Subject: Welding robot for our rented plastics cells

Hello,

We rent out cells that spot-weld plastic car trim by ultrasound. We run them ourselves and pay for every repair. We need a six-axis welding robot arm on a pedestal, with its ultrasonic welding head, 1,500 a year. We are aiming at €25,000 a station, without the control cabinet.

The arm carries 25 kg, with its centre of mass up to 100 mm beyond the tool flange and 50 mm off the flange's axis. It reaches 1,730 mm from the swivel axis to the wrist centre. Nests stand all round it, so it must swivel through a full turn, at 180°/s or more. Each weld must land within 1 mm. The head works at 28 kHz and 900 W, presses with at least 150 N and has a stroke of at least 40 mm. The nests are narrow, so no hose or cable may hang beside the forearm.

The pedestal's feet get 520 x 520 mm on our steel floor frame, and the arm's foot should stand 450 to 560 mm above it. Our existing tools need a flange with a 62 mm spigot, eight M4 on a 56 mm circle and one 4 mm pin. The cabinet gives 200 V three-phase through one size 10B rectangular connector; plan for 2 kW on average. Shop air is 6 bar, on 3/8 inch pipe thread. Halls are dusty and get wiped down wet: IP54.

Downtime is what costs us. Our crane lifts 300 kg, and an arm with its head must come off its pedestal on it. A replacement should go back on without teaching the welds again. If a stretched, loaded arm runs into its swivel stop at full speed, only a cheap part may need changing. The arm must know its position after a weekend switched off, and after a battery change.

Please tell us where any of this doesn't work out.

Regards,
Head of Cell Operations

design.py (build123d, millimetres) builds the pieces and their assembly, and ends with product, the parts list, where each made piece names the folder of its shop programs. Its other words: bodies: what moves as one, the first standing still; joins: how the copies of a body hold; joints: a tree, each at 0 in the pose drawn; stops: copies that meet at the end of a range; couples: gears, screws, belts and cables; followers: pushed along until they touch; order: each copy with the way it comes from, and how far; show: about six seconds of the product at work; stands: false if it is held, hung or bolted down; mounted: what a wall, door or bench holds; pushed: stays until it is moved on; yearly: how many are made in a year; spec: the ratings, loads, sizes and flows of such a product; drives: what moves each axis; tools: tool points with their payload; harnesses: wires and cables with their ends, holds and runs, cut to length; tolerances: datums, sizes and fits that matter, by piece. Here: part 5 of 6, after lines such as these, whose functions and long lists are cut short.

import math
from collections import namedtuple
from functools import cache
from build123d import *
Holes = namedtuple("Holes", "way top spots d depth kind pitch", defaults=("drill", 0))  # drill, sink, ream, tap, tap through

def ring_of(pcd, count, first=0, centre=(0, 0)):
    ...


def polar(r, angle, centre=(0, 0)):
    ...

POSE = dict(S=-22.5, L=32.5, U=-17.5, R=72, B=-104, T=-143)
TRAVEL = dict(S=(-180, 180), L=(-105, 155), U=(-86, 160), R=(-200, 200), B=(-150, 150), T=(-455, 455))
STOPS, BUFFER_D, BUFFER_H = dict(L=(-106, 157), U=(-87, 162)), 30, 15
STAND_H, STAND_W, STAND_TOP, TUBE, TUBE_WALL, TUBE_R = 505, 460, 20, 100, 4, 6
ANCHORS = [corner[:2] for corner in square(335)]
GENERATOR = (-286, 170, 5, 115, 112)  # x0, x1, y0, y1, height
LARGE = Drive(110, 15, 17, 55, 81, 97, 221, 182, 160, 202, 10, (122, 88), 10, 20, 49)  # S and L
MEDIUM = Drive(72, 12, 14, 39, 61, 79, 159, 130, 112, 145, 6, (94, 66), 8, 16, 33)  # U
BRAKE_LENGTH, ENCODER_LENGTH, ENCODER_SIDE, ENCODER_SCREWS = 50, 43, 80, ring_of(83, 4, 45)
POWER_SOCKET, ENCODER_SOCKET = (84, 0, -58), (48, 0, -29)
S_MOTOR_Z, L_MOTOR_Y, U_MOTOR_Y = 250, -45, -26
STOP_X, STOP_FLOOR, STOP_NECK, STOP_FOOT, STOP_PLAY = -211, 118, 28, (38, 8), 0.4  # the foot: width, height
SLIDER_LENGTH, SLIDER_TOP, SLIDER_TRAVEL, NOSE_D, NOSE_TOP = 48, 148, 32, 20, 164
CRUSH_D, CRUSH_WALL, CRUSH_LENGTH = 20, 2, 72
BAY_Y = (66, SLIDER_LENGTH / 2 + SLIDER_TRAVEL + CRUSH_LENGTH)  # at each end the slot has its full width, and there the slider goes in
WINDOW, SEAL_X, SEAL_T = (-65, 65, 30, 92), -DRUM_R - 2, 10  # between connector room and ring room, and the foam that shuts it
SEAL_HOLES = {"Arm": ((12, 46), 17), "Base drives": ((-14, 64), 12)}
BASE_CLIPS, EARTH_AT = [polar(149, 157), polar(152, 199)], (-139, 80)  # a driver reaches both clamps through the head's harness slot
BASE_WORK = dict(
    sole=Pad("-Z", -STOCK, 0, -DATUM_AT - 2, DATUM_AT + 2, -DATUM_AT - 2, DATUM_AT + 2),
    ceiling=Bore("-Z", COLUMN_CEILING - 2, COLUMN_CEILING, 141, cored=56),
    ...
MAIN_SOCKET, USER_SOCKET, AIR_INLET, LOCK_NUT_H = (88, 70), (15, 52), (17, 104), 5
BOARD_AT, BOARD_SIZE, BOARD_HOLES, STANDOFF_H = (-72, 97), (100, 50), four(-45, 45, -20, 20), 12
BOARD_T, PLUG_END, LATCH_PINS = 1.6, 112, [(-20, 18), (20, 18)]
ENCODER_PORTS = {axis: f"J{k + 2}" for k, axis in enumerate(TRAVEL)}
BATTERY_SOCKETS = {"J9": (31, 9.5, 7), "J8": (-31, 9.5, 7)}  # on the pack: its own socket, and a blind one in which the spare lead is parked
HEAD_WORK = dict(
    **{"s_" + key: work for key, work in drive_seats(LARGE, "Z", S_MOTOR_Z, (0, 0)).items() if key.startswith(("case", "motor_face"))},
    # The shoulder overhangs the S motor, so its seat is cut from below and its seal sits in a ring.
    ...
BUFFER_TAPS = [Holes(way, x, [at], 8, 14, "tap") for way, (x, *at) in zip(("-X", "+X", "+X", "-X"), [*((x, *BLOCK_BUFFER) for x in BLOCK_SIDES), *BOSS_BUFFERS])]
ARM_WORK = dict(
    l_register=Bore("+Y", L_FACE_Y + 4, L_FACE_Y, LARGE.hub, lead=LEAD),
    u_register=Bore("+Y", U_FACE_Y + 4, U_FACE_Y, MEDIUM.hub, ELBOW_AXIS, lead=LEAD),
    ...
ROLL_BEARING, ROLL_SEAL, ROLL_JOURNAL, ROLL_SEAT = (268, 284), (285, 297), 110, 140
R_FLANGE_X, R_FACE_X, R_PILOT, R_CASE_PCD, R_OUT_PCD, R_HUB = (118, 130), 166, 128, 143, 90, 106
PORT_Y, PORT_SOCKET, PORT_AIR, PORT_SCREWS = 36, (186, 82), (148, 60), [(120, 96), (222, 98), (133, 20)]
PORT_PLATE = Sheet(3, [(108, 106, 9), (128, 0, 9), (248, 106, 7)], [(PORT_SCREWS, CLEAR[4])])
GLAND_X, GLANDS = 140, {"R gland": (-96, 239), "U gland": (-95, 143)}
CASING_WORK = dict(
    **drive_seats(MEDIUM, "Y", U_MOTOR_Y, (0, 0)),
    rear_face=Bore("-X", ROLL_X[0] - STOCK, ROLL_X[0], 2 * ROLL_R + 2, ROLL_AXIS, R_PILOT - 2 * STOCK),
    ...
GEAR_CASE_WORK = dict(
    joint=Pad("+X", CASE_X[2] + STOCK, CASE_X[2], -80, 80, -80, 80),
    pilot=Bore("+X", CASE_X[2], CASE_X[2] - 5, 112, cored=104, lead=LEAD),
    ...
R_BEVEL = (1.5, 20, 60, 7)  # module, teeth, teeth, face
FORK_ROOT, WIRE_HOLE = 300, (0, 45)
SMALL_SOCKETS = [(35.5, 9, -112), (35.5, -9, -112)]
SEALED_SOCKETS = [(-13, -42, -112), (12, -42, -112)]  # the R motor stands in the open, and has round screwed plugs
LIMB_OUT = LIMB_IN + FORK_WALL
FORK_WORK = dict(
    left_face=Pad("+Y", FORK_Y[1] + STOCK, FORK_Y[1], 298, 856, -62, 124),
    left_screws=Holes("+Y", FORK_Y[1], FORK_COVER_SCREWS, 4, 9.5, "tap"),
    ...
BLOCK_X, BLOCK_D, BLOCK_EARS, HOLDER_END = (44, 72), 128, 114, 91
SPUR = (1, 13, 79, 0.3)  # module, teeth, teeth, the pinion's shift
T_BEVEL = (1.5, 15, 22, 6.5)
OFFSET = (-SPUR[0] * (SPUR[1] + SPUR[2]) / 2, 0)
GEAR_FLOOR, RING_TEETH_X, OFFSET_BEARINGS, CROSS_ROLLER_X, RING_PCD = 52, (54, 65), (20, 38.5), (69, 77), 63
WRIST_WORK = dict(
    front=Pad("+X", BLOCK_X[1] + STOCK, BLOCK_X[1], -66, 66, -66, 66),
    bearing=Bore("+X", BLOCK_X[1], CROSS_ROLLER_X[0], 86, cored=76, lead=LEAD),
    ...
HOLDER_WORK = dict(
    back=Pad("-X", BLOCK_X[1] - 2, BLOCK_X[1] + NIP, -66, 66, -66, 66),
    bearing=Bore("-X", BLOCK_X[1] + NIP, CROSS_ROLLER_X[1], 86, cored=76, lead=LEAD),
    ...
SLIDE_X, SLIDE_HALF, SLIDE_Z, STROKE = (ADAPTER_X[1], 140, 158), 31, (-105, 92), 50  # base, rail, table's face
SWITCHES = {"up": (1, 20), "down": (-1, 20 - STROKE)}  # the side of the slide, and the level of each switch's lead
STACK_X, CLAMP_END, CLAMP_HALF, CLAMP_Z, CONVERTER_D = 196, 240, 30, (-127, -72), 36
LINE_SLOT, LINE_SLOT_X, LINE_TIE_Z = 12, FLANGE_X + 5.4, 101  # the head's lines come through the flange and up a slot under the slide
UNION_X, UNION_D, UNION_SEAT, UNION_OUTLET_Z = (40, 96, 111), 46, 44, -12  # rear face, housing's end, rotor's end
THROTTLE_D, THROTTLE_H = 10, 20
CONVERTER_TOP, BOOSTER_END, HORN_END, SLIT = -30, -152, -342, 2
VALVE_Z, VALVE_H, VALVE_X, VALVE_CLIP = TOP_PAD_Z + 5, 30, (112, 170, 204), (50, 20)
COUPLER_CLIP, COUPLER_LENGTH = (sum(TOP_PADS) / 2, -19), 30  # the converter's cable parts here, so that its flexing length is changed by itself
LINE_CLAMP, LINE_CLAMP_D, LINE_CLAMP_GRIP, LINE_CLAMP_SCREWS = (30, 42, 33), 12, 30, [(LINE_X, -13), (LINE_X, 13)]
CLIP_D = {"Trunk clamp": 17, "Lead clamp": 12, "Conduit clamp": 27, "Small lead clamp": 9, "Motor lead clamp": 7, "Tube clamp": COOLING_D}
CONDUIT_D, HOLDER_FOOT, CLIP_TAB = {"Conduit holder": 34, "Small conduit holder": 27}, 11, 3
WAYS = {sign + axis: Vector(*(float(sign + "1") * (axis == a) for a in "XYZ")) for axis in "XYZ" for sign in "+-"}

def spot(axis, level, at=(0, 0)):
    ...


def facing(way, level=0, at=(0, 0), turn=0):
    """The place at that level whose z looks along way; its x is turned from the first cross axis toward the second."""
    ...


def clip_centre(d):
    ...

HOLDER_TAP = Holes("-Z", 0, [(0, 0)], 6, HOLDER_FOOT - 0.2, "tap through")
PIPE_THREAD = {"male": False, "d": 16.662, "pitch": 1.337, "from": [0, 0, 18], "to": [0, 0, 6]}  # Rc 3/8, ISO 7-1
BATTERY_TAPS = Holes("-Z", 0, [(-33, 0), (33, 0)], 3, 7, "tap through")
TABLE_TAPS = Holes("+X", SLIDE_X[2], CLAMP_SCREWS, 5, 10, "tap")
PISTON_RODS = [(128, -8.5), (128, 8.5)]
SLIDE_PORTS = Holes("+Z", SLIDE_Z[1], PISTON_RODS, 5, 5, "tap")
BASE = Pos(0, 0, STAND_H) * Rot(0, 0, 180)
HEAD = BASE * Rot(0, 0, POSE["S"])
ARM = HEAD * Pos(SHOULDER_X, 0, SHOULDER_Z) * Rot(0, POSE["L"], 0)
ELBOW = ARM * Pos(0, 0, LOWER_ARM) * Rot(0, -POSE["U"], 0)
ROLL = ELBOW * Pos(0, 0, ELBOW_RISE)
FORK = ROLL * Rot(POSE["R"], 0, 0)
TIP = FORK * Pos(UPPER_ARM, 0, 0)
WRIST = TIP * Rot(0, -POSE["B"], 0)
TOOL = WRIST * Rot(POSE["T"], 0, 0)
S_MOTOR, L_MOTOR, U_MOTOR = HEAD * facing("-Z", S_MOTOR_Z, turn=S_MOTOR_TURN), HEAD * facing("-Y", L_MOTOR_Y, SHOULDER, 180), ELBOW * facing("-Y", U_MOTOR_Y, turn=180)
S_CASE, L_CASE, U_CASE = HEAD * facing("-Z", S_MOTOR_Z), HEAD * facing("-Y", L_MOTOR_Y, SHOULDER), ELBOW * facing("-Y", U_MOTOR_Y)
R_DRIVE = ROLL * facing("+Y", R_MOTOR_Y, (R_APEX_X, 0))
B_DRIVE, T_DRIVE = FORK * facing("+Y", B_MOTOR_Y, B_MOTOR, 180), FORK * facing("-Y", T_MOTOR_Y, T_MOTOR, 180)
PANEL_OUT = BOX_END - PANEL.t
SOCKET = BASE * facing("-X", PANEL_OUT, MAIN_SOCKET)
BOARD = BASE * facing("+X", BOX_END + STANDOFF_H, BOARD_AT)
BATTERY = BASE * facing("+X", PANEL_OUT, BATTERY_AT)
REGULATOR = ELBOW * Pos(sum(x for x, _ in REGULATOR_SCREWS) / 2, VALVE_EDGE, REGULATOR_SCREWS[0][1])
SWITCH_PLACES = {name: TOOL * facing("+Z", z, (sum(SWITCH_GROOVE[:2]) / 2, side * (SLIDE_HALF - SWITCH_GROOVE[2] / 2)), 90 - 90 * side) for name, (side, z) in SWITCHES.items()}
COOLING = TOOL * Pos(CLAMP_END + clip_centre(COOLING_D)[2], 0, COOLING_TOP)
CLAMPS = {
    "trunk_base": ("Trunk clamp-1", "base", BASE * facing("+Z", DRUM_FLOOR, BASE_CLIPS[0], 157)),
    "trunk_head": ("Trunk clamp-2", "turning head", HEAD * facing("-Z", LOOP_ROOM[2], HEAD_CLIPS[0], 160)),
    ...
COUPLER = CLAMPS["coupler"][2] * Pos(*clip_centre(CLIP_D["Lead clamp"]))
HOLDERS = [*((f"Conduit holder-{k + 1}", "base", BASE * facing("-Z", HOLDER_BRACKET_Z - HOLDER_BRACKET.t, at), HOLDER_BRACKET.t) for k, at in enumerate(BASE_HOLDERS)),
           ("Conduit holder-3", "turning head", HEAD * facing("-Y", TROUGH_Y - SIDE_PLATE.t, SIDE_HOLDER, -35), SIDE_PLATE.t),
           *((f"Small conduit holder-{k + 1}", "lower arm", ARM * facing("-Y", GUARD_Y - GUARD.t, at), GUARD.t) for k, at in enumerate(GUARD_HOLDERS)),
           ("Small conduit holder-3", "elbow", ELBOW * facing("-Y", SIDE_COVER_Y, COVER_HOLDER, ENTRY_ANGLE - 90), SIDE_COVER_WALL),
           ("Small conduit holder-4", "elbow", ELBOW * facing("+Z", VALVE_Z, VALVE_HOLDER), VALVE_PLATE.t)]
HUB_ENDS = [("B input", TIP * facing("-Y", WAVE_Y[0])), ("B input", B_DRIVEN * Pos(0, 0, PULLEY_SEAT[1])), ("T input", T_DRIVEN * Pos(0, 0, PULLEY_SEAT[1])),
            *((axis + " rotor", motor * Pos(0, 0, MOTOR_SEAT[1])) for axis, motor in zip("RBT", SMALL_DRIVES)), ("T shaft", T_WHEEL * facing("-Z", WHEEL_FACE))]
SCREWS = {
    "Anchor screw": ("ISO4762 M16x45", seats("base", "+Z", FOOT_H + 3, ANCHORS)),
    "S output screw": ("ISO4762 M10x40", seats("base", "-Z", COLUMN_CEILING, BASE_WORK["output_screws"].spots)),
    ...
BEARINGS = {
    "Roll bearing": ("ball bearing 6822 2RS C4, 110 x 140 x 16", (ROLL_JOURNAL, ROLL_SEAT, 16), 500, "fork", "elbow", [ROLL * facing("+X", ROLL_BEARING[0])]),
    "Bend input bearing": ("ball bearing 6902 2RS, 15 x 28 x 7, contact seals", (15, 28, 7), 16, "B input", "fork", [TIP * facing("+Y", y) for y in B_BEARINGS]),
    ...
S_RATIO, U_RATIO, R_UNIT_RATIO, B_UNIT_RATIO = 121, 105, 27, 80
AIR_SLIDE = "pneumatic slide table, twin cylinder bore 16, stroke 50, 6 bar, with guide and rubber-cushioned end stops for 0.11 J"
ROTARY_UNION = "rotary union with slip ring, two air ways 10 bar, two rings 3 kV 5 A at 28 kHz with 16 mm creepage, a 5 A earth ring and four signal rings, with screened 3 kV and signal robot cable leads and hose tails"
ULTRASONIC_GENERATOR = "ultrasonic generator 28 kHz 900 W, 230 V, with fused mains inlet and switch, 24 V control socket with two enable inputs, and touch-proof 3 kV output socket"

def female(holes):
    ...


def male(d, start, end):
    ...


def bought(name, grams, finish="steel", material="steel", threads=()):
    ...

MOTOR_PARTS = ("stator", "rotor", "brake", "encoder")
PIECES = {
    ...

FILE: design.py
    "Stop buffer": bought(f"stop buffer {BUFFER_D} x {BUFFER_H}, polyurethane 90 Shore A on a steel plate, M8 stud", 28, "black rubber", "TPU", male(8, 0, -12)),
    "Line clamp": bought(f"block clamp DIN 3015-1, size 2, for {LINE_CLAMP_D} mm", 90, "aluminium", "aluminium"),
    **{name: bought(f"conduit holder for {d} mm, with M6 insert", 0.6 * d, "black plastic", "PA6", female(HOLDER_TAP)) for name, d in CONDUIT_D.items()},
    "Main socket": bought("heavy-duty bulkhead housing size 10B, earthed frame with a 20-pole 500 V double module (2.5 mm crimp contacts) and a 36-pole 50 V 4 A module", 210, "grey paint", "aluminium"),
    "Main plug": bought("heavy-duty hood size 10B with two latches, the same modules and a screen-bonding cable clamp", 330, "grey paint", "aluminium"),
    "User socket": bought("round panel socket, 17 poles and earth", 45, "dark grey paint", "aluminium", male(20, 0, -10)),
    "Air port": bought("bulkhead air fitting, Rc 3/8 to 8 mm push-in", 45, "brass", "brass", male(14, 0, -14) + [PIPE_THREAD]),
    "Encoder battery": bought("lithium battery pack 3.6 V 4 Ah, two ER6 cells in a holder with a socket and a parking socket", 48, "black plastic", "ABS", female(BATTERY_TAPS)),
    "Standoff": bought("hexagon spacer M3 x 12, tapped through", 2, "brass", "brass", female(Holes("+Z", STANDOFF_H, [(0, 0)], 3, STANDOFF_H))),
    "Ultrasonic generator": bought(ULTRASONIC_GENERATOR, 4350, "aluminium", "aluminium"),
    "Generator panel": bought(ULTRASONIC_GENERATOR, 150, "#3a3f5c paint", "aluminium"),
    "Converter": bought("ultrasonic converter 28 kHz 900 W with booster, M8 stud and touch-proof 3 kV socket", 520, "aluminium", "aluminium", male(8, BOOSTER_END, BOOSTER_END - 10)),
    "Air slide body": bought(AIR_SLIDE, 900, "aluminium", "aluminium", female(SLIDE_PORTS)),
    "Cylinder switch": bought("two-wire cylinder switch 24 V 40 mA with groove clamp and 0.5 m lead", 4, "black plastic", "PA6"),
    "Air slide table": bought(AIR_SLIDE, 600, "aluminium", "aluminium", female(TABLE_TAPS)),
    "Solenoid valve": bought("5/2 solenoid valve 24 V 1 W", 170, "aluminium", "aluminium"),
    "Flow control valve": bought("one-way flow control valve, meter-out, M5 to 4 mm push-in, needle with lock nut", 7, "steel", "brass", male(5, 0, -4)),
    "Union housing": bought(ROTARY_UNION, 160, "aluminium", "aluminium"),
    "Union rotor": bought(ROTARY_UNION, 100, "aluminium", "aluminium"),
    "Line coupler": bought("touch-proof 3 kV coupler for two push-pull plugs, 3 poles", 14, "steel", "brass"),
    "Regulator": bought("air pressure regulator with gauge and bracket", 260, "light grey paint", "aluminium")}
for name in ("Bend motor pulley", "Flange motor pulley"):
    PIECES[name]["set"] = True


def point(frame, *at):
    return [round(v, 3) for v in (frame * Pos(*at)).position] if at else point(frame, 0, 0, 0)


def heading(frame, *way):
    way = WAYS[way[0]] if len(way) == 1 else Vector(*way).normalized()
    return [round(v, 7) for v in (frame * Location(way)).position - frame.position]


def copies(name, count=None):
    return [f"{name}-{k + 1}" for k in range(count or len(SCREWS[name][1]))]


def firsts(*names):
    return [name + "-1" for name in names]


def motor_case(name, k):
    return [f"{name} {part}-{k}" for part in MOTOR_PARTS if part != "rotor"]


BODIES = {
    "base": firsts("Base", "Large reducer carrier"),
    "stop slider": firsts("Stop slider"),
    "turning head": firsts("Turning head", "Seal ring", "Grease nipple", "Trough lid", "Trough side plate", "Lifting bracket", "Left bracket foot", "Right bracket foot") + motor_case("Large motor", 1) + motor_case("Large motor", 2)
    + [copy for name in ("Large reducer case", "Large O-ring", "Motor shaft seal") for copy in copies(name, 2)],
    "S rotor": ["Large motor rotor-1", "Large input pinion-1"],
    "L rotor": ["Large motor rotor-2", "Large input pinion-2"],
    "lower arm": firsts("Lower arm", "Pressure plate", "Harness guard", "Zero mark", "U reducer carrier") + ["Large reducer carrier-2"] + copies("Stop buffer", 4) + copies("L output washer", 15),
    "elbow": firsts("Elbow casing", "U reducer case", "U O-ring", "Elbow cover", "Port plate", "Roll gear case", "R reducer case", "Roll seal", "Guide tube seal", "Roll pinion seal", "Valve plate", "Solenoid valve", "Regulator", "Line coupler")
    + ["Motor shaft seal-3", "Grease nipple-2", "Zero mark-2", "Entry grommet-1", "User socket-2", "Air port-2", "Socket nut-2", "Air port nut-2"] + copies("Cable gland", 2) + copies("Zero pointer", 2) + motor_case("U motor", 1) + motor_case("R motor", 1),
    "U rotor": firsts("U motor rotor", "U input pinion"),
    "R rotor": firsts("R motor rotor", "Roll bevel pinion", "Roll pinion shim"),
    "R input": firsts("R reducer input", "Roll bevel ring", "Bevel ring shim"),
    "fork": firsts("Fork", "Roll shaft", "Guide tube", "R reducer output", "Left cover", "Right cover", "Bend belt", "Flange belt", "Bend housing", "Wave spring", "Circular spline", "Line bar", "Line clamp")
    + copies("Motor plate", 2) + copies("Clamp bush", 4) + motor_case("Wrist motor", 1) + motor_case("Wrist motor", 2),
    "B rotor": ["Wrist motor rotor-1", "Bend motor pulley-1", "Pulley flange-1"],
    "B input": firsts("Bend input shaft", "Bend pulley", "Wave generator") + copies("Key", 2),
    "T rotor": ["Wrist motor rotor-2", "Flange motor pulley-1", "Pulley flange-2"],
    "wrist": firsts("Wrist body", "Flexspline", "Trunnion", "Bevel shaft seal", "Eccentric sleeve", "Bearing holder", "Rear flange seal", "Front flange seal", "Union housing", "Union stay"),
    "T input": firsts("Wrist bevel pinion", "Flange pulley", "Pinion shim"),
    "T shaft": firsts("Pinion shaft", "Wrist bevel wheel", "Inner spacer") + copies("Shaft shim", 2),
    "flange": firsts("Tool flange", "Ring gear", "Tool dowel", "Head adapter", "Union rotor", "Air slide body") + copies("Head dowel", 2) + copies("Cylinder switch", 2) + copies("Flow control valve", 2),
    "weld slide": firsts("Air slide table", "Stack clamp", "Converter", "Horn", "Cooling tube") + ["Head dowel-3", "Head dowel-4"]}
for name, (_, places) in SCREWS.items():
    for copy, (body, _) in zip(copies(name), places):
        BODIES[body].append(copy)
for k, (body, _) in enumerate(HUB_ENDS):
    BODIES[body].append(f"Hub washer-{k + 1}")
for name, (*_, inner_body, outer_body, places) in BEARINGS.items():
    BODIES[inner_body] += copies(name + " inner", len(places))
    BODIES[outer_body] += copies(name + " outer", len(places))
for copy, body, *_ in [*CLAMPS.values(), *HOLDERS]:
    BODIES[body].append(copy)


def hinge(name, on, moves, frame, way, *at):
    travel = {"range": [end - POSE[name] for end in TRAVEL[name]]} if name in TRAVEL else {}
    return {"name": name, "type": "hinge", "on": on, "moves": moves, "at": point(frame, *at), "axis": heading(frame, way), **travel}


JOINTS = [
    hinge("S", "base", "turning head", BASE, "+Z", 0, 0, S_MOTOR_Z - LARGE.seat),
    hinge("L", "turning head", "lower arm", ARM, "+Y", 0, L_MOTOR_Y - LARGE.seat, 0),
    hinge("U", "lower arm", "elbow", ELBOW, "-Y", 0, U_MOTOR_Y - MEDIUM.seat, 0),
    hinge("R", "elbow", "fork", ROLL, "+X", ROLL_BEARING[0], 0, 0),
    hinge("B", "fork", "wrist", TIP, "-Y"),
    hinge("T", "wrist", "flange", WRIST, "+X", BLOCK_X[1], 0, 0),
    {"name": "weld stroke", "type": "slide", "on": "flange", "moves": "weld slide", "at": point(TOOL, SLIDE_X[1], 0, 0), "axis": heading(TOOL, "-Z"), "range": [0, STROKE]},
    hinge("S rotor", "turning head", "S rotor", S_MOTOR, "+Z"),
    hinge("L rotor", "turning head", "L rotor", L_MOTOR, "-Z"),
    hinge("U rotor", "elbow", "U rotor", U_MOTOR, "-Z"),
    hinge("R input", "elbow", "R input", ROLL, "+X", R_FLANGE_X[1], 0, 0),
    hinge("R rotor", "elbow", "R rotor", R_DRIVE, "-Z"),
    hinge("B input", "fork", "B input", TIP, "-Y", 0, LIMB_OUT, 0),
    hinge("B rotor", "fork", "B rotor", B_DRIVE, "-Z"),
    hinge("T shaft", "wrist", "T shaft", WRIST, "+X", OFFSET_BEARINGS[1], *OFFSET),
    hinge("T input", "wrist", "T input", WRIST, "-Y", 0, -LIMB_OUT, 0),
    hinge("T rotor", "fork", "T rotor", T_DRIVE, "+Z"),
    {"name": "stop slider", "type": "slide", "on": "base", "moves": "stop slider", "at": point(BASE, STOP_X, 0, STOP_FLOOR + CRUSH_D / 2), "axis": heading(BASE, "+Y"), "range": [-SLIDER_TRAVEL, SLIDER_TRAVEL]}]

COUPLES = [
    {"follows": "S rotor", "drive": "S", "ratio": S_RATIO, "between": ["Large input pinion-1", "Large reducer carrier-1"], "unit": True},
    {"follows": "L rotor", "drive": "L", "ratio": S_RATIO, "between": ["Large input pinion-2", "Large reducer carrier-2"], "unit": True},
    {"follows": "U rotor", "drive": "U", "ratio": U_RATIO, "between": firsts("U input pinion", "U reducer carrier"), "unit": True},
    {"follows": "R input", "drive": "R", "ratio": -R_UNIT_RATIO, "between": firsts("R reducer input", "R reducer output"), "unit": True},
    {"follows": "R rotor", "drive": "R input", "ratio": -R_BEVEL[2] / R_BEVEL[1], "between": firsts("Roll bevel pinion", "Roll bevel ring")},
    {"follows": "B input", "drive": "B", "ratio": -B_UNIT_RATIO, "between": firsts("Wave generator", "Flexspline"), "unit": True},
    {"follows": "B rotor", "drive": "B input", "between": firsts("Bend motor pulley", "Bend pulley"), "belt": "Bend belt-1"},
    {"follows": "T shaft", "drive": "T", "ratio": -SPUR[2] / SPUR[1], "between": firsts("Pinion shaft", "Ring gear")},
    {"follows": "T input", "drive": "T shaft", "ratio": -T_BEVEL[2] / T_BEVEL[1], "between": firsts("Wrist bevel pinion", "Wrist bevel wheel")},
    # The T belt runs past the B axis, so the T motor also turns with B to keep the flange still; a couple has one drive
    {"follows": "T rotor", "drive": "T input", "between": firsts("Flange motor pulley", "Flange pulley"), "belt": "Flange belt-1"}]

RAIL_LEGS = [(3, 4), (1, 2), (1, 4), (2, 3)]  # the legs that each pair of rails joins
JOINS = [
    *([f"Pedestal rail-{2 * k + n}", f"Pedestal leg-{leg}", "weld"] for k, legs in enumerate(RAIL_LEGS) for n in (1, 2) for leg in legs),  # MIG fillets
    *([leg, "Pedestal top-1", "weld"] for leg in copies("Pedestal leg", 4)),
    *([foot, "Lifting bracket-1", "weld"] for foot in firsts("Left bracket foot", "Right bracket foot")),
    *(["Ultrasonic generator-1", rail, "rests"] for rail in ("Pedestal rail-5", "Pedestal rail-7")),
    # Dowels (m6) and lip seals bring their own oversize, and are drawn at their nominal size
    *([dowel, "Pedestal top-1", "press"] for dowel in firsts("Foot dowel", "Diamond dowel")),
    *([tube, "Base-1", "glue"] for tube in copies("Crush tube", 2)),  # silicone on its outer end
    ["Harness seal-1", "Base-1", "glue"],  # closed-cell, self-adhesive
    *([copy, housing, "press"] for copy, housing in zip(copies("Motor shaft seal", 3), firsts("Seal ring", "Turning head", "Elbow casing"))),
    *([*firsts(*pair), "press"] for pair in (("Seal ring", "Turning head"), ("Guide tube", "Roll shaft"), ("Roll seal", "Elbow casing"), ("Roll bearing outer", "Elbow casing"),
                                           ("Guide tube seal", "Roll gear case"), ("Rear flange seal", "Wrist body"), ("Front flange seal", "Bearing holder"), ("Tool dowel", "Tool flange"),
                                           ("Trunnion bearing outer", "Fork"), ("Bevel shaft bearing outer", "Trunnion"),
                                           ("Tail bearing outer", "Wrist body"), ("Bevel shaft seal", "Trunnion"), ("Roll pinion seal", "Roll gear case"),
                                           ("Wheel bearing outer", "Eccentric sleeve"), ("Pinion bearing outer", "Eccentric sleeve"))),
    ["Bend motor pulley-1", "Pulley flange-1", "stake"],
    ["Flange motor pulley-1", "Pulley flange-2", "stake"],
    ["Bend input bearing outer-1", "Bend housing-1", "press"],
    ["Main plug-1", "Main socket-1", "clamp"],  # two levers latch over the housing's four pins
    *([dowel, plate, "press"] for dowel, plate in zip(copies("Head dowel", 4), firsts("Head adapter", "Head adapter", "Stack clamp", "Stack clamp"))),
    *([switch, "Air slide body-1", "clamp"] for switch in copies("Cylinder switch", 2)),
    ["Cooling tube-1", "Tube clamp-1", "clamp"],
    ["Line coupler-1", CLAMPS["coupler"][0], "clamp"],
    ["Converter-1", "Stack clamp-1", "clamp"]]


# ---------------------------------------------------------------- order of assembly
def put(names, frame=None, way="+Z", travel=60):
    names = [name if name[0] == "@" or name[-1].isdigit() else name + "-1" for name in ([names] if isinstance(names, str) else names)]
    return {"put": names, **({"from": heading(frame, way), "travel": travel} if frame else {})}


def drive_in(name, *which):
    """Those copies of a screw, or all, which come from one side."""
    size, places = SCREWS[name]
    return put([f"{name}-{k}" for k in which] or copies(name), places[which[0] - 1 if which else 0][1], travel=int(size.split("x")[1]) + 3)


def led_in(name, frame, *moves):
    """For what comes round a corner: its moves, from its place outward."""
    return {**put(name), "path": [[round(a - b, 3) for a, b in zip(point(frame, *move), point(frame))] for move in moves]}


def group(name, *steps):
    return {"group": name, "steps": list(steps)}


def bearing(name, k=1):
    return [f"{name} inner-{k}", f"{name} outer-{k}"]


def whole_motor(name, k):
    return put([f"{name} {part}-{k}" for part in MOTOR_PARTS])


def clamp_on(*keys, aside=()):
    return [led_in(name, CLAMPS[key][2], (0, 0, 13), *aside) for key in keys for name in (CLAMPS[key][0], f"Clamp screw-{list(CLAMPS).index(key) + 1}")]


def holders_on(*which):
    return [put([HOLDERS[k - 1][0] for k in which], HOLDERS[which[0] - 1][2]), drive_in("Conduit holder screw", *which)]


def hub_on(k, *pieces):
    place = HUB_ENDS[k - 1][1]
    return [*(put(name, place, travel=25) for name in (*pieces, f"Hub washer-{k}")), drive_in("Hub screw", k)]


# Both main harnesses are clamped under the turning head while it is still open. Their lower ends pass the base's window as the two are joined;
# the base's clamps follow through that window, and are screwed down through the head's harness slot. Every other clamp closes over its harness as its link goes on.
# The wrist's harness is wound and clamped on the bare roll shaft. Its plugs pass the roll bearing in the shaft's waist, and are drawn out into the side box.
ORDER = [
    put(["Pedestal leg-3", "Pedestal leg-4"]), put(["Pedestal rail-1", "Pedestal rail-2"], BASE, "-Y", 120),
    put([f"Pedestal rail-{k}" for k in (5, 6, 7, 8)], BASE, "+Y"), put(["Pedestal leg-1", "Pedestal leg-2"], BASE, "+Y"), put(["Pedestal rail-3", "Pedestal rail-4"], BASE, "+Y", 120),
    put("Pedestal top", BASE), put(["Foot dowel", "Diamond dowel"], BASE),
    group("swivel", put("Turning head"), group("seal ring", put("Seal ring"), put("Motor shaft seal-1", HEAD)), put("@seal ring", HEAD, "-Z", 110), put("Motor shaft seal-2", HEAD, "+Y", 30),
          put("Large O-ring-1", S_CASE), put(["Large reducer case-1", "Large reducer carrier-1"], S_CASE, travel=100), drive_in("S case screw"),
          put("Large O-ring-2", L_CASE), put(["Large reducer case-2", "Large reducer carrier-2"], L_CASE), drive_in("L case screw"),
          put("Grease nipple-1", HEAD, travel=10), drive_in("Grease plug", 1), *clamp_on("trunk_head", "leads_head"),
          group("base", put("Base"), led_in("Stop slider", BASE, (0, sum(BAY_Y) / 2, 0), (0, 0, 90)), put(copies("Crush tube", 2), BASE), put(copies("Crush tube lid", 2), BASE), drive_in("Tube lid screw")),
          put("@base", BASE, "-Z", 100), drive_in("S output screw"), drive_in("Grease plug", 2),
          *(led_in(clamp, BASE, (0, 0, 35), (0, -y, 0), (-200, 0, 0)) for clamp, (_, y) in zip(("Trunk clamp", "Lead clamp"), BASE_CLIPS)),
          put(["Clamp screw-1", "Clamp screw-3"], BASE, travel=300), put("Harness seal", BASE, "-X", 130)),
    put("@swivel", BASE), *(led_in(f"Anchor {part}-{k + 1}", BASE, (0, 0, 50), (0, y, 0)) for k, (_, y) in enumerate(ANCHORS) for part in ("washer", "screw")),
    put("Stop lid", BASE), drive_in("Stop lid screw"),
    group("S motor", whole_motor("Large motor", 1), put("Large input pinion-1", S_MOTOR), drive_in("Large pinion screw", 1)),
    led_in("@S motor", HEAD, (0, 0, 101), (-40, 80, 0), (0, 0, 400)), drive_in("S motor screw"),
    group("L motor", whole_motor("Large motor", 2), put("Large input pinion-2", L_MOTOR), drive_in("Large pinion screw", 2)), put("@L motor", L_MOTOR, "-Z", 260), drive_in("L motor screw"),
    group("lower arm", put("Lower arm"), *(put(f"Stop buffer-{k + 1}", ARM, holes.way, 20) for k, holes in enumerate(BUFFER_TAPS)), put("Zero mark", ARM, "+Y"), drive_in("Mark screw", 1, 2),
          drive_in("Blanking screw", 3, 4)), drive_in("Blanking screw", 1, 2),
    put("@lower arm", ARM, "-Y"), put(copies("L output washer", 15), ARM, "-Y"), drive_in("L output screw"), drive_in("Grease plug", 3, 4), *clamp_on("riser", "arm_low", "arm_high"),
    group("elbow", put("Elbow casing"), put("Motor shaft seal-3", ELBOW, "+Y", 90), put("U O-ring", U_CASE), put(["U reducer case", "U reducer carrier"], U_CASE), drive_in("U case screw"),
          group("U motor", whole_motor("U motor", 1), put("U input pinion", U_MOTOR), drive_in("U pinion screw")), put("@U motor", U_MOTOR, "-Z", 160), drive_in("U motor screw"),
          put("Grease nipple-2", ELBOW, travel=10), put(copies("Cable gland", 2), ELBOW, "-X", 15), drive_in("Blanking screw", 5), put("Zero mark-2", ELBOW, "+Y"), drive_in("Mark screw", 3, 4),
          put(bearing("Roll bearing"), ROLL, "+X"), put("Roll seal", ROLL, "+X")),
    put("@elbow", ELBOW, "+Y"), put("Pressure plate", ARM, "-Y"), drive_in("U output screw"), *clamp_on("entry", "barrel"), put(copies("Zero pointer", 2), ELBOW, "-Z", 30), drive_in("Pointer screw"),
    group("wrist", put("Wrist body"), put(bearing("Tail bearing"), WRIST, "-Y"), put("Rear flange seal", WRIST, "+X"),
          group("offset shaft", put("Eccentric sleeve"), put(bearing("Wheel bearing"), WRIST, "-X"), put("Inner spacer", WRIST, "+X"), put(bearing("Pinion bearing"), WRIST, "+X"),
                put("Shaft shim-2", WRIST, "+X"), put("Pinion shaft", WRIST, "+X"), put("Shaft shim-1", WRIST, "-X")),
          put("Wrist bevel wheel", WRIST, "-Y"), put("@offset shaft", WRIST, "+X", 80), led_in("Hub washer-7", WRIST, (-4, 0, 0), (0, -40, 0)), put("Hub screw-7", WRIST, "-X", 70),
          drive_in("Wrist grease plug"), drive_in("Small grease plug", 3), put("Union stay", WRIST, "-X"), drive_in("Stay screw"),
          group("output", put("Bearing holder"), put("Front flange seal", WRIST, "+X"), put(bearing("Flange bearing"), WRIST, "-X"), put("Tool flange", WRIST, "+X"), put("Ring gear", WRIST, "-X"),
                drive_in("Ring gear screw")), put("@output", WRIST, "+X"), drive_in("Bearing holder screw"), drive_in("Mesh screw", 1), drive_in("Mesh screw", 2), drive_in("Sleeve lock screw"),
          put(["Circular spline", "Flexspline"], WRIST, "+Y"), drive_in("B output screw")),
    group("upper arm", put("Fork"), put("Roll shaft", FORK, "-X"), drive_in("Fork screw"), *clamp_on("shaft"), put("Guide tube", FORK, "-X"), put("@wrist", WRIST, "+X", 160),
          group("bend input", put("Bend housing"), put(bearing("Bend input bearing"), TIP, "-Y"), put("Bend input shaft", TIP, "+Y"), put("Wave spring", TIP, "+Y"), put(bearing("Bend input bearing", 2), TIP, "+Y"),
                *hub_on(1, "Key-1", "Wave generator"), drive_in("Small grease plug", 4, 5)), put("@bend input", TIP, "+Y"), drive_in("B case screw"), *hub_on(2, "Key-2", "Bend pulley"),
          put(bearing("Trunnion bearing"), WRIST, "-Y"), group("bevel input", put("Trunnion"), put(bearing("Bevel shaft bearing"), WRIST, "+Y"),
                put("Pinion shim", WRIST, "+Y"), put("Wrist bevel pinion", WRIST, "+Y"), put("Bevel shaft seal", WRIST, "-Y")),
          put("@bevel input", WRIST, "-Y"), drive_in("Trunnion screw"), *hub_on(3, "Flange pulley"),
          *(step for k, axis, name, place in ((1, "B", "Bend", B_DRIVE), (2, "T", "Flange", T_DRIVE)) for step in (
              group(axis + " motor", whole_motor("Wrist motor", k), put(f"Motor plate-{k}", place), drive_in(axis + " motor screw"), drive_in("Jack screw", k),
                    group(axis + " pulley", put(name + " motor pulley"), put(f"Pulley flange-{k}", place, travel=10)), *hub_on(k + 4, f"@{axis} pulley")),
              led_in(f"@{axis} motor", place, (0, 0, 95), (-5, 0, 0), (0, 0, 70)), put([f"Clamp bush-{2 * k - 1}", f"Clamp bush-{2 * k}"], place, travel=30),
              drive_in(axis + " plate screw"), put(name + " belt", place, travel=30)))),
    put("@upper arm", FORK, "+X", 280), *clamp_on("roll", aside=[(0, -110, 0)]), put(["R reducer case", "R reducer output", "R reducer input"], ROLL, "-X", 135), drive_in("R output screw"),
    put("Bevel ring shim", ROLL, "-X", 80), put("Roll bevel ring", ROLL, "-X", 80), drive_in("Bevel ring screw"), put("Roll gear case", ROLL, "-X", 90), drive_in("R case screw"), put("Guide tube seal", ROLL, "-X"),
    drive_in("Small grease plug", 1), led_in("Small grease plug-2", ROLL, (0, 0, -9), (0, 100, 0)),
    group("R motor", whole_motor("R motor", 1), group("R pinion", put("Roll bevel pinion"), put("Roll pinion shim", R_DRIVE, "-Z", 15)), *hub_on(4, "@R pinion")),
    put("Roll pinion seal", R_DRIVE, "-Z"), put("@R motor", R_DRIVE, "-Z"), drive_in("R motor screw"),
    group("port plate", put("Port plate"), put(["User socket-2", "Air port-2"], ELBOW, "+Y"), put(["Socket nut-2", "Air port nut-2"], ELBOW, "-Y")),
    put("@port plate", ELBOW, "+Y"), drive_in("Port plate screw"),
    group("connector plate", put("Connector plate"), put(["Main socket", "User socket", "Air port"], BASE, "-X"), drive_in("Socket screw"), put(["Socket nut", "Air port nut", *copies("Standoff", 4)], BASE, "+X"),
          drive_in("Standoff screw"), put("Battery board", BOARD), drive_in("Board screw")),
    put("@connector plate", BASE, "-X"), drive_in("Connector plate screw"), drive_in("Earth screw"),
    group("battery", put("Battery lid"), put("Encoder battery", BATTERY), drive_in("Battery screw")), put("@battery", BASE, "-X"), drive_in("Battery lid screw"),
    put("Trough lid", HEAD, "-X", 260), drive_in("Trough lid screw"), group("side plate", put("Trough side plate"), *holders_on(3)), put("@side plate", HEAD, "-Y"), drive_in("Side plate screw"),
    group("guard", put("Harness guard"), *holders_on(4, 5)), put("@guard", ARM, "-Y"), drive_in("Guard screw"),
    group("elbow cover", put("Elbow cover"), put("Entry grommet", ELBOW, "+Y"), *holders_on(6)), put("@elbow cover", ELBOW, "-Y"), drive_in("Elbow cover screw"),
    put("Left cover", FORK, "+Y", 20), drive_in("Left cover screw"), put("Right cover", FORK, "-Y", 20), drive_in("Right cover screw"),
    group("lifting bracket", put("Lifting bracket"), put(["Left bracket foot", "Right bracket foot"], HEAD, "-Z")), put("@lifting bracket", HEAD), drive_in("Lifting bracket screw"),
    group("conduit bracket", put("Conduit bracket"), *holders_on(1, 2)), put("@conduit bracket", BASE, "-X"), drive_in("Conduit bracket screw"),
    group("valve plate", put("Valve plate"), *holders_on(7), *clamp_on("rear", "coupler"), put("Line coupler", ELBOW, "+X", 30)), put("@valve plate", ELBOW), drive_in("Valve plate screw"),
    put("Solenoid valve", ELBOW), drive_in("Valve screw"), put("Regulator", ELBOW, "+Y"), drive_in("Regulator screw"),
    put("Line bar", FORK), drive_in("Line bar screw"), put("Line clamp", FORK), drive_in("Line clamp screw"),
    put("Tool dowel", TOOL, "+X"), group("adapter", put("Head adapter"), put(copies("Head dowel", 2), TOOL, "+X"), put(["Union rotor", "Union housing"], TOOL, "-X"), drive_in("Union screw")),
    put("@adapter", TOOL, "+X", 80), drive_in("Adapter screw"),
    group("welding head", put(["Air slide body", "Air slide table"]), put(copies("Cylinder switch", 2), TOOL, "+Z", 150), put(copies("Flow control valve", 2), TOOL, "+Z", 10),
          group("stack", put("Stack clamp"), put(["Head dowel-3", "Head dowel-4"], TOOL, "-X"), put("Converter", TOOL, "+Z", 120), drive_in("Pinch screw"), put("Horn", TOOL, "-Z"),
                *clamp_on("tube"), put("Cooling tube", TOOL, "-Z", 70)), put("@stack", TOOL, "+X"), drive_in("Stack clamp screw")),
    put("@welding head", TOOL, "+X"), drive_in("Slide screw"),
    put(["Ultrasonic generator", "Generator panel"], BASE, "-X", 420), put("Main plug", SOCKET)]

# ---------------------------------------------------------------- wiring
# Supply rails, all from the control cabinet, which is left out, through the controller cable and the main socket:
#   200 V three-phase, one servo amplifier an axis: S and L 16.7 A (peak 42), U 8 A (21), R, B and T 2.5 A (8); the cabinet's stop circuit cuts the amplifiers and the brakes' supply
#   24 V from the brake board, one output an axis: 0.5 A for S, L and U, 0.3 A for the wrist; the brakes hold without current
#   5 V, 0.6 A for the six encoders, whose data pairs go to the servo board; it is shared out on the battery board
#   3.6 V from the battery in the base keeps the encoders' turn counts, through the battery board. The pack comes out with its lid, and with it the plugs of both leads:
#     the spare one takes the new pack before the old one is pulled
# Cables: "Base drives" reaches S and L; "Arm" reaches U and R, carries 17 user wires with earth and the air line, and is plugged to "Wrist" for B and T in the elbow's side box.
# Each encoder cable's screen has a pin of its own at both ends; the board's screws bond the screens to the connector plate.
# The head: 24 V, 40 mA for its valve on user wires 1 and 2; the slide's switches "up" and "down" on user wires 3 to 6; 6 bar air.
# The generator has its own mains lead. The cell starts it when "down" reports, and the stop circuit opens both its enable inputs.
# Its 28 kHz, up to 1.3 kV rms and 3 A, goes through the dress conduit and the union on cable, rings and touch-proof latching plugs that all bear 3 kV, with an earth core for the converter's case.
# "Dress pack" ends at the coupler on the elbow, "Forearm lines" at the rotary union in the wrist, and "Head lines" go on from its rotor.
POWER_WIRE = {**dict.fromkeys("SL", ("2.5 mm2", 16.7)), "U": ("AWG18", 8), **dict.fromkeys("RBT", ("AWG22", 2.5))}  # size, amps
POWER_PINS = [("U", "red"), ("V", "white"), ("W", "blue"), ("PE", "green-yellow"), ("brake+", "orange"), ("brake-", "black")]
ENCODER_CORES = [("+5V", "red", 0.1), ("GND", "black", 0.1), ("VBAT", "orange", 0.001), ("GND", "brown", 0.001), ("{}_A", "blue", 0.02), ("{}_B", "white", 0.02), ("FG", "green", 0)]  # FG: the screen's drain wire
BRAKE_WIRE, USER_WIRES, CONVERTER_AMPS = ("AWG24", 0.5), 18, 3


def end_on(copy, by, frame, at, out, **ways):
    return {"on": copy, "by": by, "at": point(frame, *at), "out": heading(frame, out), **{key: heading(frame, way) for key, way in ways.items()}}


def free(frame, at, *along):
    return {"at": point(frame, *at), "along": heading(frame, *along)}


def clamped(*keys):
    return {key: {"by": CLAMPS[key][0], "after": CLAMPS[key][0], **free(CLAMPS[key][2], clip_centre(CLIP_D[CLAMPS[key][0][:-2]]), "+Y")} for key in keys}


def led(frame, *points):
    return [point(frame, *at) for at in points]


def run(cover, *via):
    return {"via": list(via), "cover": cover}

def motor_plugs(axis, name, k, place):
    if axis in "RBT":
        plugs, sockets = (("M17 6", "M12 8"), SEALED_SOCKETS) if axis == "R" else (("Micro-Fit 2x3", "DF11 2x4"), SMALL_SOCKETS)
        return {f"{axis} {use}": {**end_on(f"{name} encoder-{k}", plug, place, at, "+Z", row="+Y"), "fitted_in_place": True}
                for use, plug, at in zip(("power", "encoder"), plugs, sockets)}
    return {f"{axis} power": {**end_on(f"{name} stator-{k}", "M23 6", place, POWER_SOCKET, "-Z", **({"exit": "-Y"} if axis == "U" else {})), "fitted_in_place": True, "keyed": "insert clocked for " + axis},
            f"{axis} encoder": {**end_on(f"{name} encoder-{k}", "M12 8", place, (*ENCODER_SOCKET[:2], ENCODER_SOCKET[2] - BRAKE_LENGTH - (MEDIUM if axis == "U" else LARGE).stator), "+X",
                                         exit={"S": "+Z", "L": "+Y", "U": "-Y"}[axis]), "fitted_in_place": True, "keyed": "insert clocked for " + axis}}


def power_wires(axis, start, end):
    """A motor's six wires; start and end give the pin of each, by its net and its number."""
    sizes = 4 * [POWER_WIRE[axis]] + 2 * [BRAKE_WIRE]
    return [[net, start(net, n), end(net, n), f"{gauge} PTFE {colour}", amps * (net != "PE")]
            for n, ((name, colour), (gauge, amps)) in enumerate(zip(POWER_PINS, sizes), 1) for net in [name if name == "PE" else f"{axis} {name}"]]


def on_plug(name):
    return lambda net, n: f"{name}.{n}"


def on_insert(net, n):
    return f"{'brakes' if 'brake' in net else 'phases'}.{net}"


def crimped(copy, frame, level, pins):
    """Crimp contacts that snap into the back of a socket's insert."""
    middle = [sum(values) / len(pins) for values in zip(*pins.values())]
    return {**end_on(copy, "ferrule", frame, (*middle, level), "-Z"), "pins": {str(name): point(frame, *at, level) for name, at in pins.items()}}


# The main socket's contacts: 18 phases in the 20-pole module, 12 brake wires and 15 of the encoders in the 36-pole one, two earths side by side at the phases' end of the frame
LINK_NETS = ["+5V", "GND", *(axis + pole for axis in TRAVEL for pole in ("_A", "_B")), "FG"]
PHASE_NETS, BRAKE_NETS = ([f"{axis} {name}" for axis in TRAVEL for name, _ in pins] for pins in (POWER_PINS[:3], POWER_PINS[4:]))
CONTACTS = {**{net: (6 * (k % 5 - 2), 20 - 7 * (k // 5)) for k, net in enumerate(PHASE_NETS)}, **{net: (3 * (k % 9 - 4), -11 - 3 * (k // 9)) for k, net in enumerate(BRAKE_NETS)},
            **{net: (3 * (k % 9 - 4), -20 - 3 * (k // 9)) for k, net in enumerate(LINK_NETS)}}
USER_CONTACTS = dict(enumerate(ring_of(15, 12) + ring_of(7, 6), 1))


def insert(nets, **earth):
    return crimped("Main socket-1", SOCKET, -8, {net: CONTACTS[net] for net in nets} | earth)


def drive_contacts(axes, earth):
    return {"phases": insert([net for net in PHASE_NETS if net[0] in axes], PE=earth), "brakes": insert([net for net in BRAKE_NETS if net[0] in axes])}


def wrist_links(mate=""):
    """The plug pairs on the front wall of the elbow's side box."""
    plugs = [(f"{axis} {use} link", plug) for axis in "BT" for use, plug in (("power", "Micro-Fit 2x3"), ("encoder", "DF11 2x4"))]
    return {name: {**end_on("Elbow casing-1", plug, ELBOW, (274.5, -140 + 14 * k, 196), "+Z" if mate else "-Z", row="+Y"),
                   "keyed": "marked sleeve", **({"mates": f"{mate}.{name}", "after": CLAMPS["roll"][0]} if mate else {})} for k, (name, plug) in enumerate(plugs)}


def through_seal(harness):
    return {"by": "Harness seal-1", "after": "Harness seal-1", **free(BASE, (SEAL_X - SEAL_T / 2, *SEAL_HOLES[harness][0]), "+X")}


def to_cell(y):
    """Where a line goes on to the cell, beside the controller cable."""
    return {"by": "open", "at": point(BASE, -488, y, -419), "out": heading(BASE, -0.3, 0, 1)}


def to_floor(x, y):
    """Where a line goes on along the cell's floor frame."""
    return {"by": "open", "at": point(BASE, x, y, 10 - STAND_H), "out": heading(BASE, "+Z")}


def board_ports(axes):
    return {f"{axis} port": {"board": "Battery board-1", "ref": ENCODER_PORTS[axis], "keyed": "marked sleeve"} for axis in axes}


def encoder_cables(axes, start="port", end="encoder"):
    return [{"kind": "6x0.14 screened twisted-pair robot cable", "d": 4, "from": f"{axis} {start}", "to": f"{axis} {end}",
             "cores": [[name.format(axis), str(n + 1), str(n + 1), colour, amps] for n, (name, colour, amps) in enumerate(ENCODER_CORES)]} for axis in axes]


def converter_cable(start, end):
    return {"kind": "3x0.25 screened 3 kV robot cable", "d": 5, "from": start, "to": end,
            "cores": [["28 kHz", "1", "1", "white", CONVERTER_AMPS], ["28 kHz return", "2", "2", "black", CONVERTER_AMPS], ["PE", "3", "3", "green-yellow", 0]]}


CORE_COLOURS = ["brown", "blue", "white", "yellow", "grey", "orange", "red", "black", "green"]
GENERATOR_NETS = ["cell +24V", "cell 0V", "weld start", "weld reset", "weld ready", "weld fault", "weld enable 1", "weld enable 2", "FG"]
WRIST_COIL = 1260 - POSE["R"]  # the wrist's leads lie round the roll shaft in a slack coil of so many degrees
HARNESSES = [
    {"name": "Base drives", "after": "Grease plug-1",
     "ends": {**drive_contacts("SL", (-6, 28)), **board_ports("SL"),
              **motor_plugs("S", "Large motor", 1, S_MOTOR), **motor_plugs("L", "Large motor", 2, L_MOTOR)},
     "holds": {"box": through_seal("Base drives"), **clamped("leads_base", "leads_head"), "motors": free(HEAD, (-66, 102, 312), 0.3, 0, 1)},
     "runs": [*(run("sleeve", name, 160, "box") for name in ("phases", "brakes", "S port", "L port")), run("braid", "box", 85, "leads_base"),
              run("braid", "leads_base", 860, *led(BASE, *((*polar(165, a), 27) for a in (225, 250, 275, 300)), (*polar(160, 333), 60), (*polar(155, 342), 115), (*polar(150, 333), 170),
                                                   *((*polar(138, a), 200) for a in (305, 275, 247))), "leads_head"),
              run("braid", "leads_head", 320, *led(HEAD, (-128, -45, 202), (-134, 5, 203), (-121, 57, 225), (-88, 92, 268)), "motors"),
              run("sleeve", "motors", 190, *led(HEAD, (-58, 108, 385), (-36, 92, 420)), "S power"), ["motors", 150, "S encoder"],
              run("sleeve", "motors", 280, *led(HEAD, (-10, 120, 430), (50, 115, 495)), "L power"), ["motors", 255, *led(HEAD, (10, 130, 400)), "L encoder"]],
     "wires": [wire for axis in "SL" for wire in power_wires(axis, on_insert, on_plug(axis + " power"))], "cables": encoder_cables("SL")},
    {"name": "Arm", "after": "Grease plug-1",
     "ends": {**drive_contacts("URBT", (6, 28)), **wrist_links(), **board_ports("URBT"),
              "user in": crimped("User socket-1", BASE * facing("-X", PANEL_OUT, USER_SOCKET), -10, USER_CONTACTS), "air in": end_on("Air port-1", "fitting", BASE, (PANEL_OUT + 14, *AIR_INLET), "+X"),
              "user out": crimped("User socket-2", ELBOW * facing("+Y", PORT_Y + PORT_PLATE.t, PORT_SOCKET), -10, USER_CONTACTS),
              "air out": end_on("Air port-2", "fitting", ELBOW, spot("Y", PORT_Y - 11, PORT_AIR), "-Y"),
              **motor_plugs("U", "U motor", 1, U_MOTOR), **motor_plugs("R", "R motor", 1, R_DRIVE)},
     "holds": {"box": through_seal("Arm"), **clamped("trunk_base", "trunk_head", "riser", "arm_low", "arm_high", "entry", "barrel"),
               "side box": free(ELBOW, (198, -164, 136), 0.77, 0.1, 0.64), "elbow motor": free(ELBOW, (-32, 55, 101), -0.2, 1, 0),
               **{name: {"by": gland, "after": gland, **free(ELBOW, (GLAND_X - 19, *at), "-X")} for gland, (name, at) in zip(copies("Cable gland", 2), GLANDS.items())}},
     "runs": [*(run("sleeve", name, length, "box") for name, length in {"phases": 155, "brakes": 150, "user in": 125}.items()),
              *([name, length, "box"] for name, length in {"air in": 140, "U port": 165, "R port": 180, "B port": 150, "T port": 160}.items()), run("braid", "box", 84, "trunk_base"),
              run("braid", "trunk_base", 860, *led(BASE, *((*polar(162, a), 30) for a in (130, 105, 80, 58)), (*polar(162, 32), 60), (*polar(162, 24), 115), (*polar(162, 32), 170),
                                                   *((*polar(162, a), 198) for a in (58, 85, 112))), "trunk_head"),
              run("braid", "trunk_head", 480, *led(HEAD, (-162, 0, 202), (-146, -65, 222), (-95, -150, 240), (-30, -205, 240), (25, -222, 262)), "riser"),
              run("conduit 20", "riser", 480, *led(ARM, (0, -240, 0)), "arm_low"), run("conduit 20", "arm_low", 161, "arm_high"),
              run("conduit 20", "arm_high", 550, *led(ARM, (-20, -240, 600), (20, -215, 760)), "entry"), ["entry", 29, "side box"],
              *(run("sleeve", "side box", 325, *led(ELBOW, (240, -140, 165), (250, -105, 135), (200, -92, 96), (x, -50, 90)), name) for name, x in (("user out", 188), ("air out", 170))),
              run("shrink", "side box", 235, *led(ELBOW, (235, -150, 185), (215, -112, 228), (165, *GLANDS["R gland"])), "R gland"),
              run("shrink", "R gland", 75, "R power"), ["R gland", 58, "R encoder"],
              run("shrink", "side box", 205, *led(ELBOW, (228, -140, 175), (205, -105, 165), (165, *GLANDS["U gland"])), "U gland"),
              run("shrink", "U gland", 220, *led(ELBOW, (88, -72, 138), (40, -22, 112), (0, -28, 104)), "barrel"),
              run("shrink", "barrel", 51, "elbow motor"), run("shrink", "elbow motor", 110, "U power"), ["elbow motor", 135, "U encoder"],
              *(["side box", 105 + 8 * k, name] for k, name in enumerate(wrist_links()))],
     "wires": [wire for axis in "URBT" for wire in power_wires(axis, on_insert, on_plug(axis + " power" + " link" * (axis in "BT")))]
     + [["PE" if n == USER_WIRES else f"user {n}", f"user in.{n}", f"user out.{n}", "AWG24 PTFE " + ("green-yellow" if n == USER_WIRES else "grey"), 0.3] for n in range(1, USER_WIRES + 1)],
     "cables": encoder_cables("UR") + encoder_cables("BT", end="encoder link") + [{"kind": "PU hose 8x5", "d": 8, "from": "air in", "to": "air out"}]},
    {"name": "Wrist", "after": "Fork screw-1",
     "ends": {**wrist_links("Arm"), **motor_plugs("B", "Wrist motor", 1, B_DRIVE), **motor_plugs("T", "Wrist motor", 2, T_DRIVE)},
     "holds": {**clamped("roll", "shaft"), "fork": free(FORK, (326, *WIRE_HOLE), "+X")},
     "runs": [*([name, 150 + 5 * k, *led(ELBOW, (205, -135, 255)), "roll"] for k, name in enumerate(wrist_links())),
              run("braid", "roll", 1250, *led(ROLL, (189, -40, 58), *((188 + 42 * a / WRIST_COIL, *polar(50, 90 - a)) for a in range(0, WRIST_COIL - 60, 45))), "shaft"),
              run("braid", "shaft", 198, *led(FORK, (240, -45, 0), (275, *WIRE_HOLE)), "fork"), ["fork", 75, "B power"], ["fork", 75, "B encoder"],
              *(run("sleeve", "fork", 290, *led(FORK, (352, -35, 50), (385, -70, z), (430, -68, z), (462, -20, z)), name) for name, z in (("T power", 64), ("T encoder", 78)))],
     "wires": [wire for axis in "BT" for wire in power_wires(axis, on_plug(axis + " power link"), on_plug(axis + " power"))], "cables": encoder_cables("BT", start="encoder link")},
    {"name": "Encoder link", "after": "Board screw-1",
     "ends": {"insert": insert(LINK_NETS), "board": {"board": "Battery board-1", "ref": "J1"}},
     "runs": [["insert", 185, *led(BASE, (-250, 30, 92)), "board"]],
     "cables": [{"kind": "14x0.25 screened twisted-pair cable", "d": 7, "from": "insert", "to": "board",
                 "cores": [[net, net, str(n + 1), CORE_COLOURS[n % 8 if net != "FG" else 8], 0.6 if n < 2 else 0.02] for n, net in enumerate(LINK_NETS)]}]},
    *({"name": name, "after": "Board screw-1",
       "ends": {"pack": end_on("Encoder battery-1", "JST SM 2", BATTERY, BATTERY_SOCKETS[ref], "+Z", row="+Y") | {"keyed": "either lead serves"},
                "board": {"board": "Battery board-1", "ref": ref, "keyed": "either lead serves"}},
       "runs": [run("twisted", "pack", 180, *led(BASE, (-255, y, 35), (-232, y, 60), (-255, y, 85)), "board")],
       "wires": [[net, "pack.1", "board.1", "AWG24 red", 0.001], ["GND", "pack.2", "board.2", "AWG24 black", 0.001]]}
      for name, ref, net, y in (("Battery lead", "J9", "CELL2", -75), ("Spare battery lead", "J8", "CELL1", -112))),
    {"name": "Controller cable",
     "ends": {"plug": {**end_on("Main socket-1", "heavy-duty", SOCKET, (0, 0, PLUG_END), "+Z"), "drawn": "Main plug-1"}, "cabinet": to_cell(MAIN_SOCKET[0])},
     "runs": [["plug", 580, *led(BASE, (-525, MAIN_SOCKET[0], 13), (-548, MAIN_SOCKET[0], -151)), "cabinet"]],
     "cables": [{"kind": "hybrid robot cable for power, brakes and encoders", "d": 24, "from": "plug", "to": "cabinet", "amps": POWER_WIRE["S"][1]}]},
    {"name": "Earth lead", "ends": {"screw": end_on("Earth screw-1", "ring M5", BASE, (PANEL_OUT, *EARTH_AT), "-Y", row="-X"), "cell": to_floor(-150, -242)},
     "runs": [["screw", 700, *led(BASE, (-285, -200, 70), (-185, -242, 10)), "cell"]], "wires": [["PE", "screw.1", "cell.1", "6 mm2 green-yellow"]]},
    {"name": "User lead", "ends": {"socket": end_on("User socket-1", "M17 17", BASE, (PANEL_OUT - 24, *USER_SOCKET), "-X"), "cell": to_cell(58)},
     "runs": [["socket", 580, *led(BASE, (-500, 45, 0), (-540, 58, -151)), "cell"]],
     "cables": [{"kind": "6x0.25 cable", "d": 6, "from": "socket", "to": "cell", "cores": [[f"user {n}", str(n), str(n), colour, 0.04] for n, colour in enumerate(CORE_COLOURS[:6], 1)]}]},
    {"name": "Shop air", "ends": {"port": end_on("Air port-1", "fitting", BASE, (PANEL_OUT - 6, *AIR_INLET), "-X"), "cell": to_cell(44)},
     "runs": [["port", 705, *led(BASE, (-520, 30, 30), (-548, 44, -151)), "cell"]], "cables": [{"kind": "black PU hose 8x5", "d": 8, "from": "port", "to": "cell"}]},
    {"name": "Generator mains", "ends": {"inlet": end_on("Ultrasonic generator-1", "C13", BASE, (GENERATOR[1], 60, -375), "+X", exit="-Y"), "cell": to_floor(80, -100)},
     "runs": [["inlet", 325, *led(BASE, (180, -70, -380), (105, -100, -400)), "cell"]], "cables": [{"kind": "3x1 mains cord", "d": 7, "from": "inlet", "to": "cell", "amps": 5}]},
    {"name": "Generator control", "ends": {"socket": end_on("Ultrasonic generator-1", "D-sub 9", BASE, (GENERATOR[1], 60, -325), "+X", row="+Z", exit="-Y"), "cell": to_floor(50, -110)},
     "runs": [["socket", 390, *led(BASE, (180, -65, -330), (90, -110, -360)), "cell"]],
     "cables": [{"kind": "8x0.25 screened cable", "d": 7, "from": "socket", "to": "cell", "cores": [[net, str(n), str(n), colour, 0.02] for n, (net, colour) in enumerate(zip(GENERATOR_NETS, CORE_COLOURS), 1)]}]},
    # The slide's spare port on its lifting side feeds the cooling tube, through a fitting with a 0.4 mm orifice, which passes a quarter of what the meter-out valve does
    {"name": "Cooling air", "ends": {"slide": end_on("Air slide body-1", "fitting", TOOL, (134, -21, SLIDE_Z[1]), "+Z"), "tube": end_on("Cooling tube-1", "fitting", COOLING, (0, 0, 0), "+Z")},
     "runs": [["slide", 300, *led(TOOL, (170, -24, 135), (232, -12, 50)), "tube"]], "cables": [{"kind": "black PU hose 4x2.5", "d": 4, "from": "slide", "to": "tube"}]},
    {"name": "Air supply",
     "ends": {"port": end_on("Air port-2", "fitting", ELBOW, spot("Y", PORT_Y + 9, PORT_AIR), "+Y"), "regulator": end_on("Regulator-1", "fitting", REGULATOR, (-20, 24, -4), "-X")},
     "runs": [["port", 285, *led(ELBOW, (140, 100, 110), (140, 104, 220)), "regulator"]], "cables": [{"kind": "blue PU hose 6x4", "d": 6, "from": "port", "to": "regulator"}]},
    {"name": "Regulated air",
     "ends": {"regulator": end_on("Regulator-1", "fitting", REGULATOR, (20, 24, -4), "+X"), "valve": end_on("Solenoid valve-1", "fitting", ELBOW, (sum(VALVE_X[:2]) / 2, 20, VALVE_Z + VALVE_H), "+Z")},
     "runs": [["regulator", 325, *led(ELBOW, (288, 95, 300), (250, 60, 365), (160, 28, 372)), "valve"]], "cables": [{"kind": "blue PU hose 6x4", "d": 6, "from": "regulator", "to": "valve"}]},
    {"name": "Dress pack",
     "ends": {"generator": end_on("Ultrasonic generator-1", "push-pull 3", BASE, (GENERATOR[1] - 40, GENERATOR[2], -350), "-Y"),
              "coupler": end_on("Line coupler-1", "push-pull 3", COUPLER, (0, COUPLER_LENGTH / 2, 0), "+Y")},
     "holds": {**{f"holder {k + 1}": {"by": copy, **free(place, (0, 0, HOLDER_FOOT + CONDUIT_D[copy[:-2]] / 2), "+Y")} for k, (copy, _, place, _) in enumerate(HOLDERS)},
               "stand": free(BASE, (20, -70, -360), -1, -0.1, 0), "bracket": {"tie": "Lifting bracket-1", **free(HEAD, (-170, -50, 352), 0, -1, -0.15)},
               "bracket end": {"tie": "Lifting bracket-1", **free(HEAD, (-94.5, -232, 319.5), 0.45, -1, -0.25)}},
     "runs": [["generator", 140, "stand"],
              run("conduit 25", "stand", 1110, *led(BASE, (-200, -75, -368), (-330, -150, -355), (-370, -280, -260), (-370, -315, -80), (-365, -215, 105)), "holder 2"),
              run("conduit 25", "holder 2", 128, "holder 1"),
              run("conduit 25", "holder 1", 1130, *led(BASE, (-290, 205, 155), (-130, 320, 215)), *led(HEAD, (-180, 297, 374), (-180, 194, 454), (-178, 91, 416)), "bracket"),
              run("conduit 25", "bracket", 202, "bracket end"),
              run("conduit 25", "bracket end", 265, *led(HEAD, (-55, -292, 268), (15, -288, 250)), "holder 3"),
              run("conduit 20", "holder 3", 525, *led(ARM, (20, -284, 0)), "holder 4"),
              run("conduit 20", "holder 4", 136, "holder 5"),
              run("conduit 20", "holder 5", 602, *led(ARM, (20, -285, 600), (45, -265, 750)), "holder 6"),
              run("conduit 20", "holder 6", 410, *led(ELBOW, (228, -220, 220), (190, -190, 295), (115, -125, 318)), "holder 7"),
              ["holder 7", 90, "coupler"]],
     "cables": [converter_cable("generator", "coupler")]},
    # R alone twists them, by 200 degrees either way in 1.13 m.
    {"name": "Forearm lines",
     "ends": {"coupler": end_on("Line coupler-1", "push-pull 3", COUPLER, (0, -COUPLER_LENGTH / 2, 0), "-Y"),
              "socket": end_on("User socket-2", "M17 17", ELBOW, spot("Y", PORT_Y + 27, PORT_SOCKET), "+Y", exit="+Z") | {"fitted_in_place": True},
              "coil": end_on("Solenoid valve-1", "M8 3", ELBOW, (VALVE_X[1] + 12, 31, VALVE_Z + 24), "+Y"),
              **{f"valve {port}": end_on("Solenoid valve-1", "fitting", ELBOW, (VALVE_X[0], 20, VALVE_Z + z), "-X") for port, z in (("A", 10), ("B", 22))},
              "union": end_on("Union housing-1", "lead", WRIST, (UNION_X[0], 0, 0), "-X", row="+Y")},
     "holds": clamped("rear"),
     "runs": [["coupler", 335, *led(ELBOW, (287, -5, 328), (225, -5, 362), (125, -8, 325)), "rear"], ["valve A", 66, "rear"], ["valve B", 68, "rear"],
              ["socket", 260, *led(ELBOW, (170, 108, 200), (172, 100, 295)), "coil"], ["socket", 340, *led(ELBOW, (160, 98, 200), (120, 92, 285), (85, 40, 305)), "rear"],
              run("braid", "rear", 1128, *led(ELBOW, (-15, 0, 285), (-45, 0, 245), (-5, 0, 200)), *led(FORK, (100, 0, 0), (320, 0, 0), (560, 0, -5), (690, 0, 15), (755, 0, 25)),
                  *led(WRIST, (5, 0, 0)), "union")],
     "cables": [converter_cable("coupler", "union"),
                {"kind": "2x0.25 cable", "d": 5, "from": "socket", "to": "coil", "cores": [["user 1", "1", "1", "brown", 0.04], ["user 2", "2", "3", "blue", 0.04]]},
                {"kind": "4x0.14 robot cable", "d": 3.6, "from": "socket", "to": "union", "cores": [[f"user {n}", str(n), str(n + 1), CORE_COLOURS[n - 3], 0.01] for n in range(3, 7)]},
                *({"kind": "black PU hose 4x2.5", "d": 4, "from": f"valve {port}", "to": "union"} for port in "AB")]},
    # The switches' leads are joined to the union's in solder sleeves
    {"name": "Head lines",
     "ends": {"union": end_on("Union rotor-1", "lead", TOOL, (LINE_SLOT_X, 0, UNION_OUTLET_Z), "+Z", row="+Y"),
              "converter": end_on("Converter-1", "push-pull 3", TOOL, (STACK_X, 0, CONVERTER_TOP), "+Z") | {"fitted_in_place": True},
              **{name: end_on(f"Cylinder switch-{k + 1}", "lead", place, (0, 0, 0), "+Z") for k, (name, place) in enumerate(SWITCH_PLACES.items())},
              **{f"slide {port}": end_on(valve, "fitting", TOOL, (*at, SLIDE_Z[1] + THROTTLE_H), "+Z") for port, at, valve in zip("AB", PISTON_RODS, copies("Flow control valve", 2))}},
     "holds": {"head": {"tie": "Head adapter-1", **free(TOOL, (LINE_SLOT_X, 0, LINE_TIE_Z), "+Z")}},
     "runs": [["union", 113, "head"],
              ["head", 280, *led(TOOL, (135, 0, 150), (180, 0, 90)), "converter"], *(["head", 140, *led(TOOL, (100, 2 * y, 160), (120, 2 * y, 170)), f"slide {port}"] for port, (_, y) in zip("AB", PISTON_RODS)),
              *(["head", 195 - z, *led(TOOL, (116, 17 * side, 135), (124.5, 30 * side, 90)), name] for name, (side, z) in SWITCHES.items())],
     "cables": [converter_cable("union", "converter"),
                *({"kind": "2x0.14 robot cable", "d": 2.6, "from": "union", "to": name, "cores": [[f"user {first + n}", str(first + n + 1), str(n + 1), CORE_COLOURS[n], 0.01] for n in (0, 1)]}
                  for name, first in zip(SWITCHES, (3, 5))),
                *({"kind": "black PU hose 4x2.5", "d": 4, "from": "union", "to": f"slide {port}"} for port in "AB")]}]

# Bores that locate a reducer, a motor, a bearing or a lip seal
FITS = {"Base": (BASE_WORK, "register"), "Turning head": (HEAD_WORK, "s_case_pilot", "l_case_pilot", "s_motor_pilot", "l_motor_pilot", "l_seal"), "Lower arm": (ARM_WORK, "l_register", "u_register"),
        "Elbow casing": (CASING_WORK, "case_pilot", "motor_pilot", "seal", "rear_pilot", "front_seat"), "Roll gear case": (GEAR_CASE_WORK, "pilot", "motor_pilot", "seal", "pinion_seal"),
        "Fork": (FORK_WORK, "root_pilot", "left_bore", "right_bore"), "Wrist body": (WRIST_WORK, "bearing", "seal", "offset_seat", "unit_seat", "cap_pilot", "tail_seat"),
        "Bearing holder": (HOLDER_WORK, "bearing", "seal")}
PRESS_SEATS = dict(front_seat="JS7", right_bore="JS6", tail_seat="JS7")  # drawn at the middle of their band
# R and B each have a second bearing, whose seat is held in line with the reducer's face and pilot: a point on each of these two
LARGE_SEATS = ("front_seat", "right_bore")
IN_LINE = (*LARGE_SEATS, "cap_pilot", "tail_seat")
